We keep getting asked by our switch-cabinet customers for a small anti-condensation heater, the kind that sits low on the mounting panel and keeps the air above the dew point all winter. I'd like our own. It should put out about 50 W upright in still air at 20 °C (anything from 40 to 60 W will do), and most of that should go into the air and not into the steel panel. One version has to do the same job on 120 to 240 V, AC or DC. Nobody looks at these for years, so no fan and nothing to reset. If someone leaves a bag of drawings on it, it must limit itself and carry on afterwards.

It fits a space 100 mm wide, 200 mm high and 35 mm deep off the panel, cable not counted. The panels already have four M4 threads, 36 mm across and 166 mm up. Keep it under 600 g, because panels are shipped with it fitted. The cabinet gives it an earth, a 2 A slow fuse and terminals for 0.75 mm² cores. Cabinet air runs from -30 to +60 °C and things drip, so live parts need IP54. It has to stand 1,500 V to earth for a minute, with an earth path of 0.1 ohm at most, and a 30 N pull mustn't move the cable more than 2 mm.

We'd sell about 2,000 a year. I want it made for 18 euros or less, with tooling under 10,000 euros in total. We have the usual metalworking shop: lathes, mills, saws, presses, laser, brake, welding and an assembly bench. Outside we can buy castings, forgings, extrusions, plastic and rubber mouldings, plating, springs, ceramics, film and cable.

The designer's answer:

**One heater for 120 to 240 V**

The supply range settles the heat source. A plain resistor that gives 50 W at 240 V gives 12.5 W at 120 V, and it needs a cut-out for the day someone covers it. A self-regulating PTC ceramic does neither. Its resistance climbs steeply above about 160 °C, so it settles where its power equals the heat carried away, on AC or DC. Covered, it should hold itself under 190 °C and recover alone.

I take four bought stones, 30 x 7 x 2.4 mm, 12.5 W each, in parallel. I specify at least 440 ohms each at the lowest point of their curve, so 110 ohms together: 240 / 110 = 2.2 A at switch-on, which a 2 A slow fuse should ride out, and 2.5 A at the stones' own limit of 270 V.

With stones near 170 °C and air at 20 °C there are 150 K to spend, so 50 W allows 3.0 K/W from ceramic to air. I budget 1.15 inside the heater and 1.85 from body to air.

**The body**

The panel screws stand 166 mm apart, and their heads limit a body between them to about 155 mm. A plain folded box of 100 x 155 x 35 mm has 0.033 m² of front and sides. At 13 W/m²K that is 2.3 K/W and 43 W, before any drop along thin sheet. That is too close to 40.

Fins give more surface in less room. My section is about 520 mm round, and 150 mm of it has 0.08 m². At 6.8 W/m²K, allowing for fins that shade each other, that is 1.84 K/W. The body is 88 mm wide and 28 mm high: a 3 mm web, eight fins 10 mm high in front, and four fins 13.5 mm deep and two legs behind. The fins run upright, so air rises through them.

A die-cast body could carry its own bosses, but its tool would take most of the tooling money. An extrusion die is cheap, and the body is then sawn, anodised black and drilled. Extrusion asks for tapered fins, rounded tips and roots, and gaps less than three times as deep as they are wide.

**Pressing the ceramic to the web**

Nearly all the heat leaves the stones through pressed faces. One option is a closed chamber in the extrusion, squeezed shut on the element. Its force is hard to check, and both ends still need sealing. A rigid clamp is no better: with 0.2 mm of scatter in the pile it is either loose or crushing ceramic.

So the element sits in a pocket in a separate aluminium block, and springs press it to the web. Two disc springs, 18 x 6.2 x 0.5 mm, stand in series on each of two bosses. Two M3 countersunk screws draw the block up until the bosses stop on the web. Each spring pair is then 0.6 mm into its 1.2 mm of travel, whatever the screw torque. I estimate 380 N in all, which over 840 mm² of stone is 0.45 MPa, and 295 to 435 N with 0.2 mm of scatter either way.

The bosses lie on the centre line with a column of two stones on each side. A 6 mm boss and the insulated columns set the column pitch at 16 mm, the pocket at 26 mm and the block at 33.5 mm, which just fits the flat between the fin roots. In steel this block would weigh about 127 g more and take the heater past 600 g. I mill it in 6063 from stock flat, which needs no tool.

Two 3.04 mm aluminium plates sandwich the element. The lower spreads the spring force; the upper leads heat into the web through a film of paste. The four stones of a heater come from one 0.01 mm thickness class, otherwise the thickest would take the load.

**Live metal, earth and water**

Two forked electrodes of 0.61 mm nickel-plated brass feed the stones. A PPS-GF40 frame places stones, electrodes and sleeves. It is 3.3 mm thick against the stack's 3.62, so it bears no contact force.

Each column is sleeved in three turns of 0.05 mm polyimide film. I choose the alumina-filled grade: 0.15 mm at 0.45 W/mK over 840 mm² is 0.40 K/W. Plain film at 0.12 W/mK would be 1.5 K/W and cut output to about 37 W, under the 40 W floor. The sleeves run 4 mm past the stones for creepage. Bare live metal stays 3.2 mm from the web.

Potting would keep water out, but it can creep into the pressed contacts. I use a silicone gasket round the pocket, in one with a bung that closes on the two live cores.

The earth core has its own screw in the bare block. Toothed washers bond body, bracket and clamp; the cover is pressed between the earth lug and the block. The body's screw seats are cut after anodising, because the anodic layer insulates.

**Panel and cable**

Screwing the body's legs straight to the panel would send much of the heat into the steel. Instead a bracket in 0.91 mm steel touches the block only at two embosses and holds its floor 3 mm off the panel on stepped feet. From the middle of an emboss to the panel screws is 35 mm of sheet, counted as 45 mm wide like the feet: 17 K/W a foot, 8.5 for both, so about 10 W at 90 K.

The cable lies in a steel trough on the block's tongue, under a clamp that squeezes its 5.7 mm jacket by 1.5 mm. With an estimated 60 N and a friction of 0.6 on two faces, it slips at 72 N. The live cores have 2 mm of slack behind it, and the earth core has a loop, so it lets go last.

Bracket, trough and clamp share one gauge and one bend radius, and are punched or laser-cut, then bent. Only the body, frame and gasket need dies or moulds of any size. Stones, springs, screws, washers, warning label and cable are bought.

**Assembly**

Electrode, frame, stones and second electrode go together, then the sleeves slide on. The cores are threaded through the gasket and welded to the tabs. The trough goes on the block's tongue, the springs and lower plate into its pocket, then element and gasket. The cable clamp and earth lug are screwed down. The pasted upper plate and the body follow, with both screws tightened in turn, then the bracket from below and the two labels.

**Check against the brief**

- Output 40 to 60 W: estimated at 50 W with no heat to the panel and 56 W on a cold one; to be tested.
- 120 to 240 V, AC or DC: the stones are rated 110 to 270 V, but equal output isn't shown. For 50 W they must settle at 288 ohms on 120 V and 1,152 ohms on 240 V; to be checked on the maker's curve and tested at both ends.
- 2 A slow fuse: 2.2 A at switch-on at 240 V; to be tested.
- No fan, nothing to reset: met.
- Covered: the stones should stay under 190 °C; to be tested, with the labels and cable jacket watched.
- Most heat into the air: about 10 W goes through the feet and some more across the gap; to be tested.
- Space: met, 88 x 175 x 31 mm.
- Panel threads: met, four 4.5 mm holes at 36 x 166 mm.
- Under 600 g: met, about 515 g with a stub of cable; a metre more adds about 50 g.
- -30 to +60 °C: materials chosen for -40 to +70 °C; to be tested.
- IP54: to be tested. The weak spot is the two body screws, which pass inside the gasket ring; only the bosses' 1.3 mm dry seats close them off. Those seats need sealant before release, which isn't in the model yet.
- 1,500 V: to be tested. Creepage is 4 mm, about 3.6 with all play taken up.
- Earth path 0.1 ohm: to be tested.
- Cable, 2 mm at 30 N: to be tested.
- 0.75 mm² cores: met.
- 18 euros and 10,000 euros of tooling: not costed; bought parts, shop time at 2,000 a year, the die and the moulds must be priced first. The extruded body, milled block and laser-cut sheet serve it.

One hazard stays open. The body runs at about 110 °C, too hot to touch, and the rating label alone wouldn't tell anyone. So a yellow hot-surface triangle, 25 mm wide, sticks on the web below it. That warns but doesn't protect, so the buyer must say whether so hot a surface may stand unguarded in the cabinet; if not, a guard has to be added. I do accept that the element isn't repairable: the whole heater is changed by its four panel screws.

design.py (build123d, millimetres) builds the pieces and their assembly, and ends with product, the parts list, where each made piece names the folder of its shop programs. Its other words: bodies: what moves as one, the first standing still; joins: how the copies of a body hold; after: joints that move first; flexible: thin and springy; cables: drawn only; order: each copy with the way it comes from, and how far; stands: false if it is held, hung or bolted down; mounted: what a wall, door or bench holds; along: threaded on before the wire is fixed; yearly: how many are made in a year; spec: the ratings, loads, sizes and flows of such a product; tools: tool points with their payload; harnesses: wires and cables with their ends, holds and runs, cut to length.

FILE: design.py
"""Finned anti-condensation heater for switch cabinets: 50 W, 110 to 270 V AC or DC, self-regulating, class I."""
from math import radians, sqrt, tan

from build123d import *


# Finned body
LENGTH, WIDTH, WEB = 150, 88, 3
FIN_X, FIN_PITCH, FIN_ROOT, FIN_TIP = 18.5, 8, 2.4, 1.3
FIN_UP, FIN_DOWN, RIM, RIM_ROOT = 10, 13.5, 2.5, 3.8
LEG, LEG_HEIGHT, DIE_R = 2.2, 15, 0.5
LEG_INSIDE = FIN_X + 2 * FIN_PITCH - LEG / 2
ELEMENT_Y, ELEMENT_SCREW_PITCH = 33, 30
ELEMENT_SCREWS = [(0, ELEMENT_Y + s * ELEMENT_SCREW_PITCH / 2) for s in (-1, 1)]
LABEL_W, LABEL_L, LABEL_T, LABEL_R, LABEL_Y = 30, 50, 0.1, 0.5, -17
WARNING_W, WARNING_Y = 25, -69  # the triangle's base, below the rating label

# M3 fasteners: ISO 273 holes, ISO 2009 and ISO 7045 screws, DIN 6798 A and V washers
M3, M3_PITCH, M3_CLEAR, COUNTERSINK = 3, 0.5, 3.4, 6.3
FLAT_HEAD, FLAT_LENGTH, SLOT_W, SLOT_DEPTH, SLOT_ANGLE = 5.5, 8, 0.8, 0.75, -15
PAN_HEAD, PAN_HEIGHT, PAN_R, PAN_LENGTH, CROSS, CROSS_DEPTH = 5.6, 2.4, 1.3, 6, 3, 1.5
WASHER_D, WASHER_BORE, WASHER_T, CONE_WASHER_T, LUG_T = 6, 3.2, 0.4, 0.2, 0.8
HEAD_LIFT = CONE_WASHER_T * sqrt(2)  # a countersunk head stands on its lock washer

# Mounting bracket; its feet take four M4 panel screws (ISO 273, medium)
SHEET, BEND_R = 0.91, 1
TRAY_LENGTH, FLANGE_PLAY, SHEET_GAP = 149, 0.4, 0.5
FOOT_W, FOOT_END, FOOT_STEP, STEP_Y, STEP_ANGLE = 45, 87.5, 3, 75.4, 45
FIXING_D, FIXING_ACROSS, FIXING_ALONG = 4.5, 36, 166
EMBOSS_L, EMBOSS_W, EMBOSS_R = 30, 9, 3
BRACKET_SCREWS = [(0, s * ELEMENT_SCREWS[1][1]) for s in (-1, 1)]
WEB_Z = FOOT_STEP + SHEET + SHEET_GAP + FIN_DOWN  # the web's underside above the panel

# Element: four PTC stones in a frame, in parallel between two forked electrodes, sleeved, between two aluminium plates.
# The stones hold themselves near 170 C; 1.15 K/W to the web and 1.85 K/W on into still air of 20 C make that 50 W.
STONE_W, STONE_L, STONE_T, STONE_PITCH, STONE_STEP = 7, 30, 2.4, 16, 32
ELECTRODE_T, TRACK, CROSSBAR, TAB_L, ELECTRODE_R, LEAD_X = 0.61, 4, 5, 5, 0.5, 4
FRAME_T, RECESS, PRONG_W, MARGIN, NOSE, PEG_D, PEG_L, PLAY = 3.3, 0.6, 9.4, 1.5, 1, 3, 5, 0.2
FILM, SLEEVE_BORE, SLEEVE_R, CREEPAGE = 0.15, 9.5, 0.25, 4
PLATE_T, PLATE_R = 3.04, 1
LIVE_L, STACK_T = STONE_STEP + STONE_L, STONE_T + 2 * ELECTRODE_T
CROSSBAR_L = STONE_PITCH - STONE_W + 2 * TRACK
SLEEVE_END = LIVE_L / 2 + CREEPAGE
CROSSBAR_Y = -SLEEVE_END - MARGIN - CROSSBAR / 2
TAB_END = CROSSBAR_Y - CROSSBAR / 2 - MARGIN - TAB_L
FRAME_END = TAB_END - CREEPAGE

# Two disc springs in series on each boss press the element up to the web: 380 N in all, at half their travel
DISC_D, DISC_BORE, DISC_T, DISC_FREE, DISC_FITTED = 18, 6.2, 0.5, 1.1, 0.8
STACK_DROP = PLATE_T + FILM + STACK_T / 2

# Element block, flush with the body's far end; y = 0 midway between its two bosses
BLOCK_W, BLOCK_H = 33.5, 13.5
BLOCK_L, TONGUE_DROP, SEAT_CHAMFER = 142, 8.5, 0.3
POCKET_W, POCKET_R, BOSS_D, END_WALL, MOUTH_W = 26, 2.5, 6, 7, 12
POCKET_DEPTH = 2 * (STACK_DROP + DISC_FITTED)
POCKET_NEAR, POCKET_FAR = FRAME_END - PLAY, SLEEVE_END + PLAY
BLOCK_END, SHOULDER = LENGTH / 2 - ELEMENT_Y, POCKET_NEAR - END_WALL
BOSSES = [(x, y - ELEMENT_Y) for x, y in ELEMENT_SCREWS]

# Gasket round the pocket, in one with the bung that closes its mouth
GROOVE_W, GROOVE_DEPTH, GROOVE_INSET, GROOVE_R = 2, 1.6, 1.9, 4
GASKET_W, GASKET_H, GASKET_R = 1.3, 2, 0.5
BUNG_W, BUNG_T, BUNG_H, BUNG_GRIP, BUNG_BORE = 18, 5, 9.5, 0.4, 2
BUNG_Y, GROOVE_X, GROOVE_END = POCKET_NEAR - END_WALL / 2, BLOCK_W / 2 - GROOVE_INSET, BLOCK_END - GROOVE_INSET

# Lead cover, saddle and cable; places are measured from the body's middle
COVER_W, CABLE_D, CABLE_END = 30, 5.7, (30, -96, 33)
COVER_GAP, SCREW_X, EARTH_Y, STRIP_Y, SADDLE_Y = 0.5, 9.5, -50, -44, -62
SADDLE_L, SADDLE_W, ARCH_W, CABLE_SQUEEZE, LIP_W, LIP_RISE, STRAND_D = 25.5, 16, 8, 1.5, 5.5, 1.5, 1.1
COVER_START, ARCH_H = ELEMENT_Y + SHOULDER - COVER_GAP, CABLE_D - CABLE_SQUEEZE
SADDLE_SCREWS = [(side * SCREW_X, SADDLE_Y) for side in (-1, 1)]
COVER_HOLES = SADDLE_SCREWS + [(SCREW_X, EARTH_Y), BRACKET_SCREWS[0]]  # the last clears a screw's tip
BLOCK_HOLES = [(x, y - ELEMENT_Y) for x, y in COVER_HOLES] + BOSSES


def both_sides(half):
    """A symmetric row of points from its right half."""
    return [(-u, v) for u, v in reversed(half) if u] + half


# Middle lines of the bent sheet pieces
TRAY_Z, CROWN_Z = FOOT_STEP + SHEET / 2, ARCH_H + SHEET / 2
TRAY_LINE = both_sides([(LEG_INSIDE - FLANGE_PLAY - SHEET / 2, z) for z in (TRAY_Z, WEB_Z - SHEET_GAP)])
FOOT_LINE = both_sides([(STEP_Y, TRAY_Z), (STEP_Y + FOOT_STEP / tan(radians(STEP_ANGLE)), SHEET / 2), (FOOT_END, SHEET / 2)])
COVER_LINE = both_sides([((COVER_W - SHEET) / 2, z) for z in (SHEET / 2, TONGUE_DROP - SHEET_GAP)])
SADDLE_LINE = both_sides([((ARCH_W + SHEET) / 2, z) for z in (CROWN_Z, SHEET / 2)] + [(SADDLE_L / 2, SHEET / 2)])
LIP_LINE = both_sides([(SADDLE_W / 2 + SHEET + rise, CROWN_Z + rise) for rise in (0, LIP_RISE)])


def sheet_section(line):
    """Section of sheet bent along a middle line."""
    with BuildSketch() as section:
        with BuildLine():
            FilletPolyline(line, radius=BEND_R + SHEET / 2)
        trace(line_width=SHEET)
    return section.sketch


def body_section():
    """The extruded profile, with the web's underside at 0."""
    with BuildSketch() as section:
        Rectangle(WIDTH / 2, WEB, align=Align.MIN)
        for count, root, tip in ((3, WEB, WEB + FIN_UP), (2, 0, -FIN_DOWN)):
            fin = sorted([(FIN_ROOT / 2, root), (FIN_TIP / 2, tip)], key=lambda corner: corner[1])
            with Locations([(FIN_X + i * FIN_PITCH, 0) for i in range(count)]):
                Polygon(both_sides(fin), align=None)
        with Locations((WIDTH / 2, WEB)):
            Polygon((0, 0), (0, FIN_UP), (-RIM, FIN_UP), (-RIM_ROOT, 0), align=None)
        with Locations((LEG_INSIDE, -LEG_HEIGHT)):
            Rectangle(LEG, LEG_HEIGHT, align=Align.MIN)
            Rectangle(WIDTH / 2 - LEG_INSIDE, RIM, align=Align.MIN)
        mirror(about=Plane.YZ)
        fillet(section.vertices(), DIE_R)
    return section.sketch


def fork():
    """An electrode's outline: two prongs, their necks, a crossbar and a tab."""
    with BuildSketch() as outline:
        with GridLocations(STONE_PITCH, 0, 2, 1):
            Rectangle(STONE_W, LIVE_L)
        with GridLocations(CROSSBAR_L - TRACK, 0, 2, 1):
            Rectangle(TRACK, -CROSSBAR_Y, align=(Align.CENTER, Align.MAX))
        with Locations((0, CROSSBAR_Y)):
            Rectangle(CROSSBAR_L, CROSSBAR)
        with Locations((LEAD_X, (CROSSBAR_Y + TAB_END) / 2)):
            Rectangle(TRACK, CROSSBAR_Y - TAB_END)
        fillet(outline.vertices(), ELECTRODE_R)
    return outline.sketch


def gasket_band(width):
    """A band along the middle of the gasket's groove."""
    with BuildSketch() as band, Locations((0, (GROOVE_END + BUNG_Y) / 2)):
        for grow, mode in ((width, Mode.ADD), (-width, Mode.SUBTRACT)):
            RectangleRounded(2 * GROOVE_X + grow, GROOVE_END - BUNG_Y + grow, GROOVE_R + grow / 2, mode=mode)
    return band.sketch


def make_body():
    with BuildPart() as body:
        with BuildSketch(Plane.XZ):
            add(body_section())
        extrude(amount=LENGTH / 2, both=True)
        with Locations((0, 0, WEB)), Locations(ELEMENT_SCREWS):
            CounterSinkHole(M3_CLEAR / 2, COUNTERSINK / 2, counter_sink_angle=90)
    return body.part


def make_bracket():
    """It touches the block only at two embosses, which also lift the screws' heads off the panel."""
    with BuildPart() as bracket:
        with BuildSketch(Plane.XZ):
            add(sheet_section(TRAY_LINE))
        extrude(amount=TRAY_LENGTH / 2, both=True)
        with BuildSketch(Plane.YZ):
            add(sheet_section(FOOT_LINE))
        extrude(amount=FOOT_W / 2, both=True)
        for z, mode in ((FOOT_STEP + SHEET, Mode.ADD), (FOOT_STEP, Mode.SUBTRACT)):
            with BuildSketch(Plane.XY.offset(z)), Locations(BRACKET_SCREWS):
                RectangleRounded(EMBOSS_L + 2 * SHEET_GAP, EMBOSS_W + 2 * SHEET_GAP, EMBOSS_R + SHEET_GAP)
            extrude(amount=SHEET_GAP, taper=45, mode=mode)
        with Locations(BRACKET_SCREWS):
            Hole(M3_CLEAR / 2)
        with GridLocations(FIXING_ACROSS, FIXING_ALONG, 2, 2):
            Hole(FIXING_D / 2)
    return bracket.part


def make_block():
    """Rim and bosses seat dry on the web, clear of the fins' root radii. All threads go right through."""
    below = (Align.CENTER, Align.MAX, Align.MAX)
    with BuildPart() as block:
        with Locations((0, BLOCK_END)):
            Box(BLOCK_W, BLOCK_L, BLOCK_H, align=below)
        chamfer(block.edges().filter_by(Axis.Y).group_by(Axis.Z)[-1], SEAT_CHAMFER)
        with Locations((0, SHOULDER)):
            Box(BLOCK_W, BLOCK_L, TONGUE_DROP, align=below, mode=Mode.SUBTRACT)
        with BuildSketch() as pocket:
            with Locations((0, (POCKET_NEAR + POCKET_FAR) / 2)):
                Rectangle(POCKET_W, POCKET_FAR - POCKET_NEAR)
            fillet(pocket.vertices().group_by(Axis.Y)[0], POCKET_R)
            with Locations((0, POCKET_FAR)), GridLocations(POCKET_W - 2 * POCKET_R, 0, 2, 1):
                Circle(POCKET_R)  # reliefs, so that the sleeves stop on the flat end wall
            with Locations(BOSSES):
                Circle(BOSS_D / 2, mode=Mode.SUBTRACT)
        extrude(amount=-POCKET_DEPTH, mode=Mode.SUBTRACT)
        with BuildSketch(), Locations((0, BUNG_Y)):
            Rectangle(MOUTH_W, END_WALL)
            SlotOverall(BUNG_W, BUNG_T)
        extrude(amount=-TONGUE_DROP, mode=Mode.SUBTRACT)
        extrude(gasket_band(GROOVE_W), amount=-GROOVE_DEPTH, mode=Mode.SUBTRACT)
        with Locations(BLOCK_HOLES):
            Hole(M3 / 2)
    return block.part


def make_stone():
    with BuildPart() as stone:
        Box(STONE_W, STONE_L, STONE_T)
    return stone.part


def make_electrode():
    """The second one is turned over, which puts its tab on the other side."""
    with BuildPart() as electrode:
        extrude(fork(), amount=ELECTRODE_T)
        with Locations((0, CROSSBAR_Y)):
            Hole((PEG_D + PLAY) / 2)
    return electrode.part


def make_frame():
    """It places stones, electrodes and sleeves in the pocket. It is thinner than the stack, and so bears no contact force."""
    with BuildPart() as frame:
        with BuildSketch() as outline:
            with Locations((0, (SLEEVE_END + FRAME_END) / 2)):
                Rectangle(STONE_PITCH + PRONG_W, SLEEVE_END - FRAME_END)
            fillet(outline.vertices().group_by(Axis.Y)[0], POCKET_R)
            Rectangle(STONE_PITCH - PRONG_W, 2 * SLEEVE_END, mode=Mode.SUBTRACT)
            chamfer(outline.vertices().group_by(Axis.Y)[-1], NOSE)
            with Locations((0, FRAME_END)):  # room for the welding tongs
                RectangleRounded(CROSSBAR_L, 2 * (CREEPAGE + TAB_L), NOSE, mode=Mode.SUBTRACT)
            with GridLocations(STONE_PITCH, STONE_STEP, 2, 2):
                Rectangle(STONE_W + 2 * PLAY, STONE_L + 2 * PLAY, mode=Mode.SUBTRACT)
        extrude(amount=FRAME_T / 2, both=True)
        for turn in (0, 180):
            with BuildSketch(Plane.XY.rotated((0, turn, 0)).offset(FRAME_T / 2)):
                add(fork())
                offset(amount=PLAY)
            extrude(amount=-RECESS, mode=Mode.SUBTRACT)
        with Locations((0, CROSSBAR_Y)):
            Cylinder(PEG_D / 2, PEG_L)
    return frame.part


def make_sleeve():
    """The basic insulation: three turns of 0.05 alumina-filled polyimide, 0.45 W/mK."""
    with BuildPart() as sleeve:
        with BuildSketch(Plane.XZ):
            RectangleRounded(SLEEVE_BORE + 2 * FILM, STACK_T + 2 * FILM, SLEEVE_R + FILM)
            RectangleRounded(SLEEVE_BORE, STACK_T, SLEEVE_R, mode=Mode.SUBTRACT)
        extrude(amount=SLEEVE_END, both=True)
    return sleeve.part


def make_plate():
    """The lower one spreads the springs' force; the upper one leads the heat into the web, its paste not drawn"""
    with BuildPart() as plate:
        with BuildSketch():
            RectangleRounded(POCKET_W - 2 * PLAY, LIVE_L, PLATE_R)
        extrude(amount=PLATE_T)
        with Locations(BOSSES):
            Hole(BOSS_D / 2 + PLAY)
    return plate.part


def make_disc_spring():
    """Drawn at its free height, with the narrow end at 0."""
    with BuildPart() as disc:
        with BuildSketch(Plane.XZ):
            Polygon((DISC_BORE / 2, 0), (DISC_D / 2, DISC_FREE - DISC_T), (DISC_D / 2, DISC_FREE), (DISC_BORE / 2, DISC_T), align=None)
        revolve(axis=Axis.Z)
    return disc.part


def make_gasket():
    """Drawn free: the web squeezes the ring by a fifth and the bung by a tenth. Both keep room to swell when hot."""
    with BuildPart() as gasket:
        with BuildSketch(Plane.XY.offset(-GROOVE_DEPTH)):
            add(gasket_band(GASKET_W))
        extrude(amount=GASKET_H)
        fillet(gasket.edges().filter_by(Plane.XY), GASKET_R)
        with BuildSketch(Plane.XY.offset(GASKET_H - GROOVE_DEPTH)), Locations((0, BUNG_Y)):
            SlotOverall(BUNG_W + BUNG_GRIP, BUNG_T)
        extrude(amount=-BUNG_H)
        with BuildSketch(Plane.XZ.offset(-BUNG_Y)), Locations(LEADS):
            Circle(BUNG_BORE / 2)
        extrude(amount=BUNG_T, both=True, mode=Mode.SUBTRACT)
    return gasket.part


def make_cover():
    """A trough that keeps the unsheathed cores away from the fins."""
    with BuildPart() as cover:
        with BuildSketch(Plane.XZ.offset(-COVER_START)):
            add(sheet_section(COVER_LINE))
        extrude(amount=LENGTH / 2 + COVER_START)
        with Locations(COVER_HOLES):
            Hole(M3_CLEAR / 2)
    return cover.part


def make_saddle():
    """With its feet down it squeezes the cable by a quarter, with 60 N. Upturned lips keep its cut edges off the jacket."""
    with BuildPart() as saddle:
        with BuildSketch(Plane.XZ):
            add(sheet_section(SADDLE_LINE))
        extrude(amount=SADDLE_W / 2, both=True)
        with BuildSketch(Plane.YZ):
            add(sheet_section(LIP_LINE))
        extrude(amount=LIP_W / 2, both=True)
        with GridLocations(2 * SCREW_X, 0, 2, 1):
            Hole(M3_CLEAR / 2)
    return saddle.part


def make_label():
    with BuildPart() as label:
        with BuildSketch():
            RectangleRounded(LABEL_W, LABEL_L, LABEL_R)
        extrude(amount=LABEL_T)
    return label.part


def make_warning():
    """The hot-surface triangle, point up. Drawn without its print"""
    with BuildPart() as warning:
        with BuildSketch() as outline:
            Polygon((-WARNING_W / 2, 0), (WARNING_W / 2, 0), (0, WARNING_W * sqrt(3) / 2), align=None)
            fillet(outline.vertices(), LABEL_R)
        extrude(amount=LABEL_T)
    return warning.part


def make_countersunk_screw():
    with BuildPart() as screw:
        with BuildSketch(Plane.XZ):
            Polygon((0, 0), (0, -FLAT_LENGTH), (M3 / 2, -FLAT_LENGTH), (M3 / 2, (M3 - COUNTERSINK) / 2),
                    (FLAT_HEAD / 2, (FLAT_HEAD - COUNTERSINK) / 2), (FLAT_HEAD / 2, 0), align=None)
        revolve(axis=Axis.Z)
        Box(SLOT_W, COUNTERSINK, 2 * SLOT_DEPTH, mode=Mode.SUBTRACT)
    return screw.part


def make_pan_screw():
    with BuildPart() as screw:
        Cylinder(PAN_HEAD / 2, PAN_HEIGHT, align=(Align.CENTER, Align.CENTER, Align.MIN))
        fillet(screw.edges().sort_by(Axis.Z)[-1], PAN_R)
        Cylinder(M3 / 2, PAN_LENGTH, align=(Align.CENTER, Align.CENTER, Align.MAX))
        with BuildSketch(Plane.XY.offset(PAN_HEIGHT)):
            Rectangle(CROSS, SLOT_W)
            Rectangle(SLOT_W, CROSS)
        extrude(amount=-CROSS_DEPTH, mode=Mode.SUBTRACT)
    return screw.part


def make_cone_washer():
    """It locks a countersunk screw and bites into the bare seat, which earths the body. Drawn without its teeth"""
    inner, outer = [(d / 2, (d - COUNTERSINK) / 2) for d in (WASHER_BORE, FLAT_HEAD)]
    with BuildPart() as washer:
        with BuildSketch(Plane.XZ):
            Polygon(inner, (WASHER_D / 2, (WASHER_D - COUNTERSINK) / 2), *[(r, z + HEAD_LIFT) for r, z in (outer, inner)], align=None)
        revolve(axis=Axis.Z)
    return washer.part


def make_washer():
    """Drawn pressed flat, without its teeth"""
    with BuildPart() as washer:
        with BuildSketch():
            Circle(WASHER_D / 2)
            Circle(WASHER_BORE / 2, mode=Mode.SUBTRACT)
        extrude(amount=WASHER_T)
    return washer.part


# Places of the element's pieces, from the block
ELEMENT = Pos(0, 0, -STACK_DROP)
FACES = [ELEMENT * Rot(0, turn, 0) for turn in (0, 180)]
PRONGS = [ELEMENT * Pos(side * STONE_PITCH / 2, 0) for side in (-1, 1)]
STONES = [prong * Pos(0, end * STONE_STEP / 2) for prong in PRONGS for end in (-1, 1)]
DISCS = [Pos(x, y, DISC_FITTED - POCKET_DEPTH) * Rot(turn, 0, 0) for turn in (180, 0) for x, y in BOSSES]
LEADS = [(side * LEAD_X, side * (STONE_T - STRAND_D) / 2 - STACK_DROP) for side in (1, -1)]  # on the tabs' inner faces

# Places in the product
BLOCK = Pos(0, ELEMENT_Y, WEB_Z)
TONGUE_Z = WEB_Z - TONGUE_DROP
FLOOR_Z = TONGUE_Z + SHEET
WELDS = [[x, ELEMENT_Y + TAB_END + TAB_L / 2, WEB_Z + z] for x, z in LEADS]
BUNG_HOLES = [[x, ELEMENT_Y + BUNG_Y, WEB_Z + z] for x, z in LEADS]
WEB_SEATS = [Pos(x, y, WEB_Z + WEB) for x, y in ELEMENT_SCREWS]
EARTH_SEAT = Pos(SCREW_X, EARTH_Y, FLOOR_Z + LUG_T)
SADDLE_SEATS = [Pos(x, y, FLOOR_Z + SHEET) for x, y in SADDLE_SCREWS]
BRACKET_SEATS = [Pos(x, y, FOOT_STEP + SHEET_GAP) * Rot(180, 0, 0) for x, y in BRACKET_SCREWS]
ON_WASHER = Pos(0, 0, WASHER_T)

if __name__ == "__main__":
    stone, electrode, sleeve, plate, disc = make_stone(), make_electrode(), make_sleeve(), make_plate(), make_disc_spring()
    countersunk, screw, washer, cone_washer = make_countersunk_screw(), make_pan_screw(), make_washer(), make_cone_washer()
    assembly = Compound(children=[
        Pos(0, 0, WEB_Z) * make_body(),  # Finned body-1
        Pos(0, 0, 0) * make_bracket(),  # Mounting bracket-1
        BLOCK * make_block(),  # Element block-1
        BLOCK * ELEMENT * make_frame(),  # Locating frame-1
        *[BLOCK * place * stone for place in STONES],  # PTC stone
        *[BLOCK * face * Pos(0, 0, STONE_T / 2) * electrode for face in FACES],  # Electrode
        *[BLOCK * place * sleeve for place in PRONGS],  # Insulating sleeve
        *[BLOCK * face * Pos(0, 0, STACK_T / 2 + FILM) * plate for face in FACES],  # Pressure plate
        *[BLOCK * place * disc for place in DISCS],  # Disc spring
        BLOCK * make_gasket(),  # Gasket-1
        Pos(0, 0, TONGUE_Z) * make_cover(),  # Lead cover-1
        Pos(0, SADDLE_Y, FLOOR_Z) * make_saddle(),  # Cable clamp-1
        Pos(0, LABEL_Y, WEB_Z + WEB) * make_label(),  # Rating label-1
        Pos(0, WARNING_Y, WEB_Z + WEB) * make_warning(),  # Warning label-1
        *[seat * Pos(0, 0, HEAD_LIFT) * Rot(0, 0, SLOT_ANGLE) * countersunk for seat in WEB_SEATS],  # Countersunk screw
        *[seat * cone_washer for seat in WEB_SEATS],  # Countersunk lock washer
        EARTH_SEAT * ON_WASHER * screw,  # Earth screw-1
        *[seat * ON_WASHER * screw for seat in SADDLE_SEATS + BRACKET_SEATS],  # Pan screw
        *[seat * washer for seat in SADDLE_SEATS + BRACKET_SEATS + [EARTH_SEAT]],  # Toothed lock washer
    ])

UP, DOWN, INWARD, OUT = [0, 0, 1], [0, 0, -1], [0, 1, 0], [0, -1, 0]


def put(*copies, way=UP, travel=30):
    return {"put": list(copies), "from": way, "travel": travel}


def screwed(*numbers, way=UP):
    return [put(*[f"{piece}-{n}" for n in numbers], way=way) for piece in ("Toothed lock washer", "Pan screw")]


product = {
    "name": "Finned enclosure anti-condensation heater, 50 W",
    "yearly": 2000,
    "pieces": {
        "Finned body": {"folder": "body", "material": "aluminium 6063-T6", "finish": "#3b3440 anodised aluminium"},
        "Mounting bracket": {"folder": "bracket", "material": "steel DC01", "finish": "zinc steel"},
        "Element block": {"folder": "block", "material": "aluminium 6063-T6", "finish": "aluminium"},
        "Electrode": {"folder": "electrode", "material": "brass C260", "finish": "nickel"},
        "Insulating sleeve": {"folder": "sleeve", "material": "insulation winding", "finish": "#b5651d plastic"},  # filled polyimide film
        "Locating frame": {"folder": "frame", "material": "PPS-GF40", "finish": "#6b5a45 plastic"},
        "Pressure plate": {"folder": "plate", "material": "aluminium 5052-H32", "finish": "aluminium"},
        "Gasket": {"folder": "gasket", "material": "silicone", "finish": "grey rubber"},
        "Lead cover": {"folder": "cover", "material": "steel DC01", "finish": "zinc steel"},
        "Cable clamp": {"folder": "saddle", "material": "steel DC01", "finish": "zinc steel"},
        "Rating label": {"folder": "label", "material": "polyester film", "finish": "#c4c6bc plastic"},
        # The four stones of a heater come from one thickness class, 0.01 wide
        "PTC stone": {"bought": "self-regulating PTC heating element 30 x 7 x 2.4, 110-270 V 12.5 W at 170 C, self-limiting at 190 C",
                      "material": "ceramic", "finish": "grey ceramic", "grams": 2.8},
        "Disc spring": {"bought": "disc spring DIN2093 18 x 6.2 x 0.5, free height 1.1, stainless", "flexible": True,
                        "material": "stainless spring steel 301", "finish": "stainless steel", "grams": 0.9},
        "Countersunk screw": {"bought": "slotted countersunk screw ISO2009 M3x8", "material": "steel", "finish": "zinc steel", "grams": 0.5,
                              "threads": [{"male": True, "d": M3, "pitch": M3_PITCH,
                                           "from": [0, 0, (M3 - COUNTERSINK) / 2], "to": [0, 0, -FLAT_LENGTH]}]},
        "Earth screw": {"bought": "ISO7045 M3x6"},
        "Pan screw": {"bought": "ISO7045 M3x6"},
        "Toothed lock washer": {"bought": "serrated lock washer DIN6798 A 3.2", "material": "spring steel", "finish": "zinc steel", "grams": 0.06},
        "Countersunk lock washer": {"bought": "countersunk serrated lock washer DIN6798 V 3.2",
                                    "material": "spring steel", "finish": "zinc steel", "grams": 0.04},
        "Warning label": {"bought": "self-adhesive hot-surface warning label ISO7010 W017, 25 mm triangle, polyester",
                          "material": "polyester film", "finish": "#f2c200 plastic", "grams": 0.04},
    },
    "bodies": {"heater": ["Finned body-1"]},
    "joins": [["Rating label-1", "Finned body-1", "glue"], ["Warning label-1", "Finned body-1", "glue"]],
    "order": [
        {"group": "element", "steps": [
            {"put": ["Electrode-2"]},
            put("Locating frame-1"),
            put("PTC stone-1", "PTC stone-2", "PTC stone-3", "PTC stone-4"),
            put("Electrode-1"),
            put("Insulating sleeve-1", "Insulating sleeve-2", way=INWARD, travel=80)]},
        {"put": ["Element block-1"]},
        put("Lead cover-1"),
        put("Disc spring-1", "Disc spring-2"), put("Disc spring-3", "Disc spring-4"),
        put("Pressure plate-2"),
        put("@element", "Gasket-1"),  # the gasket hangs on the cores, threaded on before they are welded
        put("Cable clamp-1"), *screwed(1, 2),
        put("Toothed lock washer-5"), put("Earth screw-1"),
        put("Pressure plate-1"),  # with a film of heat paste on top
        put("Finned body-1"),
        put("Countersunk lock washer-1", "Countersunk lock washer-2"),
        put("Countersunk screw-1", "Countersunk screw-2"),  # tightened in turn, they load the springs until the bosses seat
        put("Mounting bracket-1", way=DOWN), *screwed(3, 4, way=DOWN),
        put("Rating label-1"), put("Warning label-1"),
    ],
    "harnesses": [{
        "name": "Supply", "after": "Insulating sleeve-1",  # welded on while the tongs still reach both faces of the tabs
        # The cable goes on 0.5 to 1 m to the cabinet's terminals and 2 A slow fuse; only a stub is drawn and listed
        "ends": {"mains": {"by": "open", "at": CABLE_END, "out": [-0.7, 0.25, -0.65]},
                 "strip": {"by": "strip", "at": [0, STRIP_Y, (FLOOR_Z + WEB_Z) / 2], "along": INWARD},
                 "line": {"on": "Electrode-1", "by": "weld", "at": WELDS[0], "out": OUT},
                 "neutral": {"on": "Electrode-2", "by": "weld", "at": WELDS[1], "out": OUT},
                 # The lug is a bare tinned one, with no plastic collar, for the heat
                 "earth": {"on": "Earth screw-1", "by": "ring M3", "at": [SCREW_X, EARTH_Y, FLOOR_Z], "out": INWARD, "row": UP,
                           "after": "Pan screw-2"}},
        "holds": {"clamp": {"by": "Cable clamp-1", "at": [0, SADDLE_Y, FLOOR_Z + ARCH_H / 2], "along": INWARD, "after": "Cable clamp-1"},
                  "bung L": {"by": "Gasket-1", "at": BUNG_HOLES[0], "along": INWARD, "after": "Gasket-1"},
                  "bung N": {"by": "Gasket-1", "at": BUNG_HOLES[1], "along": INWARD, "after": "Gasket-1"}},
        "runs": [["mains", 56, "clamp", STRIP_Y - SADDLE_Y, "strip"],
                 ["strip", 24, [5, -33, FLOOR_Z + 1.5], "bung L", 9.2, "line"],  # each with 2 mm of slack outside the bung
                 ["strip", 24, [-5, -33, FLOOR_Z + 1.5], "bung N", 9.2, "neutral"],
                 ["strip", 35, [-3, -36, WEB_Z - 1.5], [4, -29, WEB_Z - 1.5], "earth"]],  # a loop, so that it lets go last
        "cables": [{"kind": "3x0.75 red-brown silicone cable", "d": CABLE_D, "from": "mains", "to": "strip",
                    "cores": [["L", "1", "1", "brown", 0.45], ["N", "2", "2", "blue", 0.45], ["PE", "3", "3", "green-yellow", 0]]}],
        # These three are the cable's own cores, unbroken past the end of its jacket
        "wires": [["L", "strip.1", "line.1", "0.75 mm2 brown silicone", 0.45],
                  ["N", "strip.2", "neutral.1", "0.75 mm2 blue silicone", 0.45],
                  ["PE", "strip.3", "earth.1", "0.75 mm2 green-yellow silicone"]],
    }],
    "stands": False, "mounted": ["Mounting bracket-1"],
    # Rated 110 to 270 V, AC or DC; amps are steady at 110 V, inrush is to 2.5 A; IP54 is that of the sealed pocket
    "spec": {"volts": 270, "watts": 50, "amps": 0.45, "hz": 50, "ka": 1.5, "ip": 54, "celsius": [-40, 70], "cooling": "AN", "grams": 515,
             "size": [WIDTH, 2 * FOOT_END, WEB_Z + WEB + FIN_UP], "hot": {f"PTC stone-{n}": 190 for n in (1, 2, 3, 4)},
             "mates": [["Mounting bracket-1", f"holes {FIXING_ACROSS}"], ["Mounting bracket-1", f"holes {FIXING_ALONG}"]],
             "swap": {"pull": UP, "grip": "Finned body-1", "live": False, "tools": True},
             "loads": [{"on": "Cable clamp-1", "newtons": 30, "way": OUT}]},
}
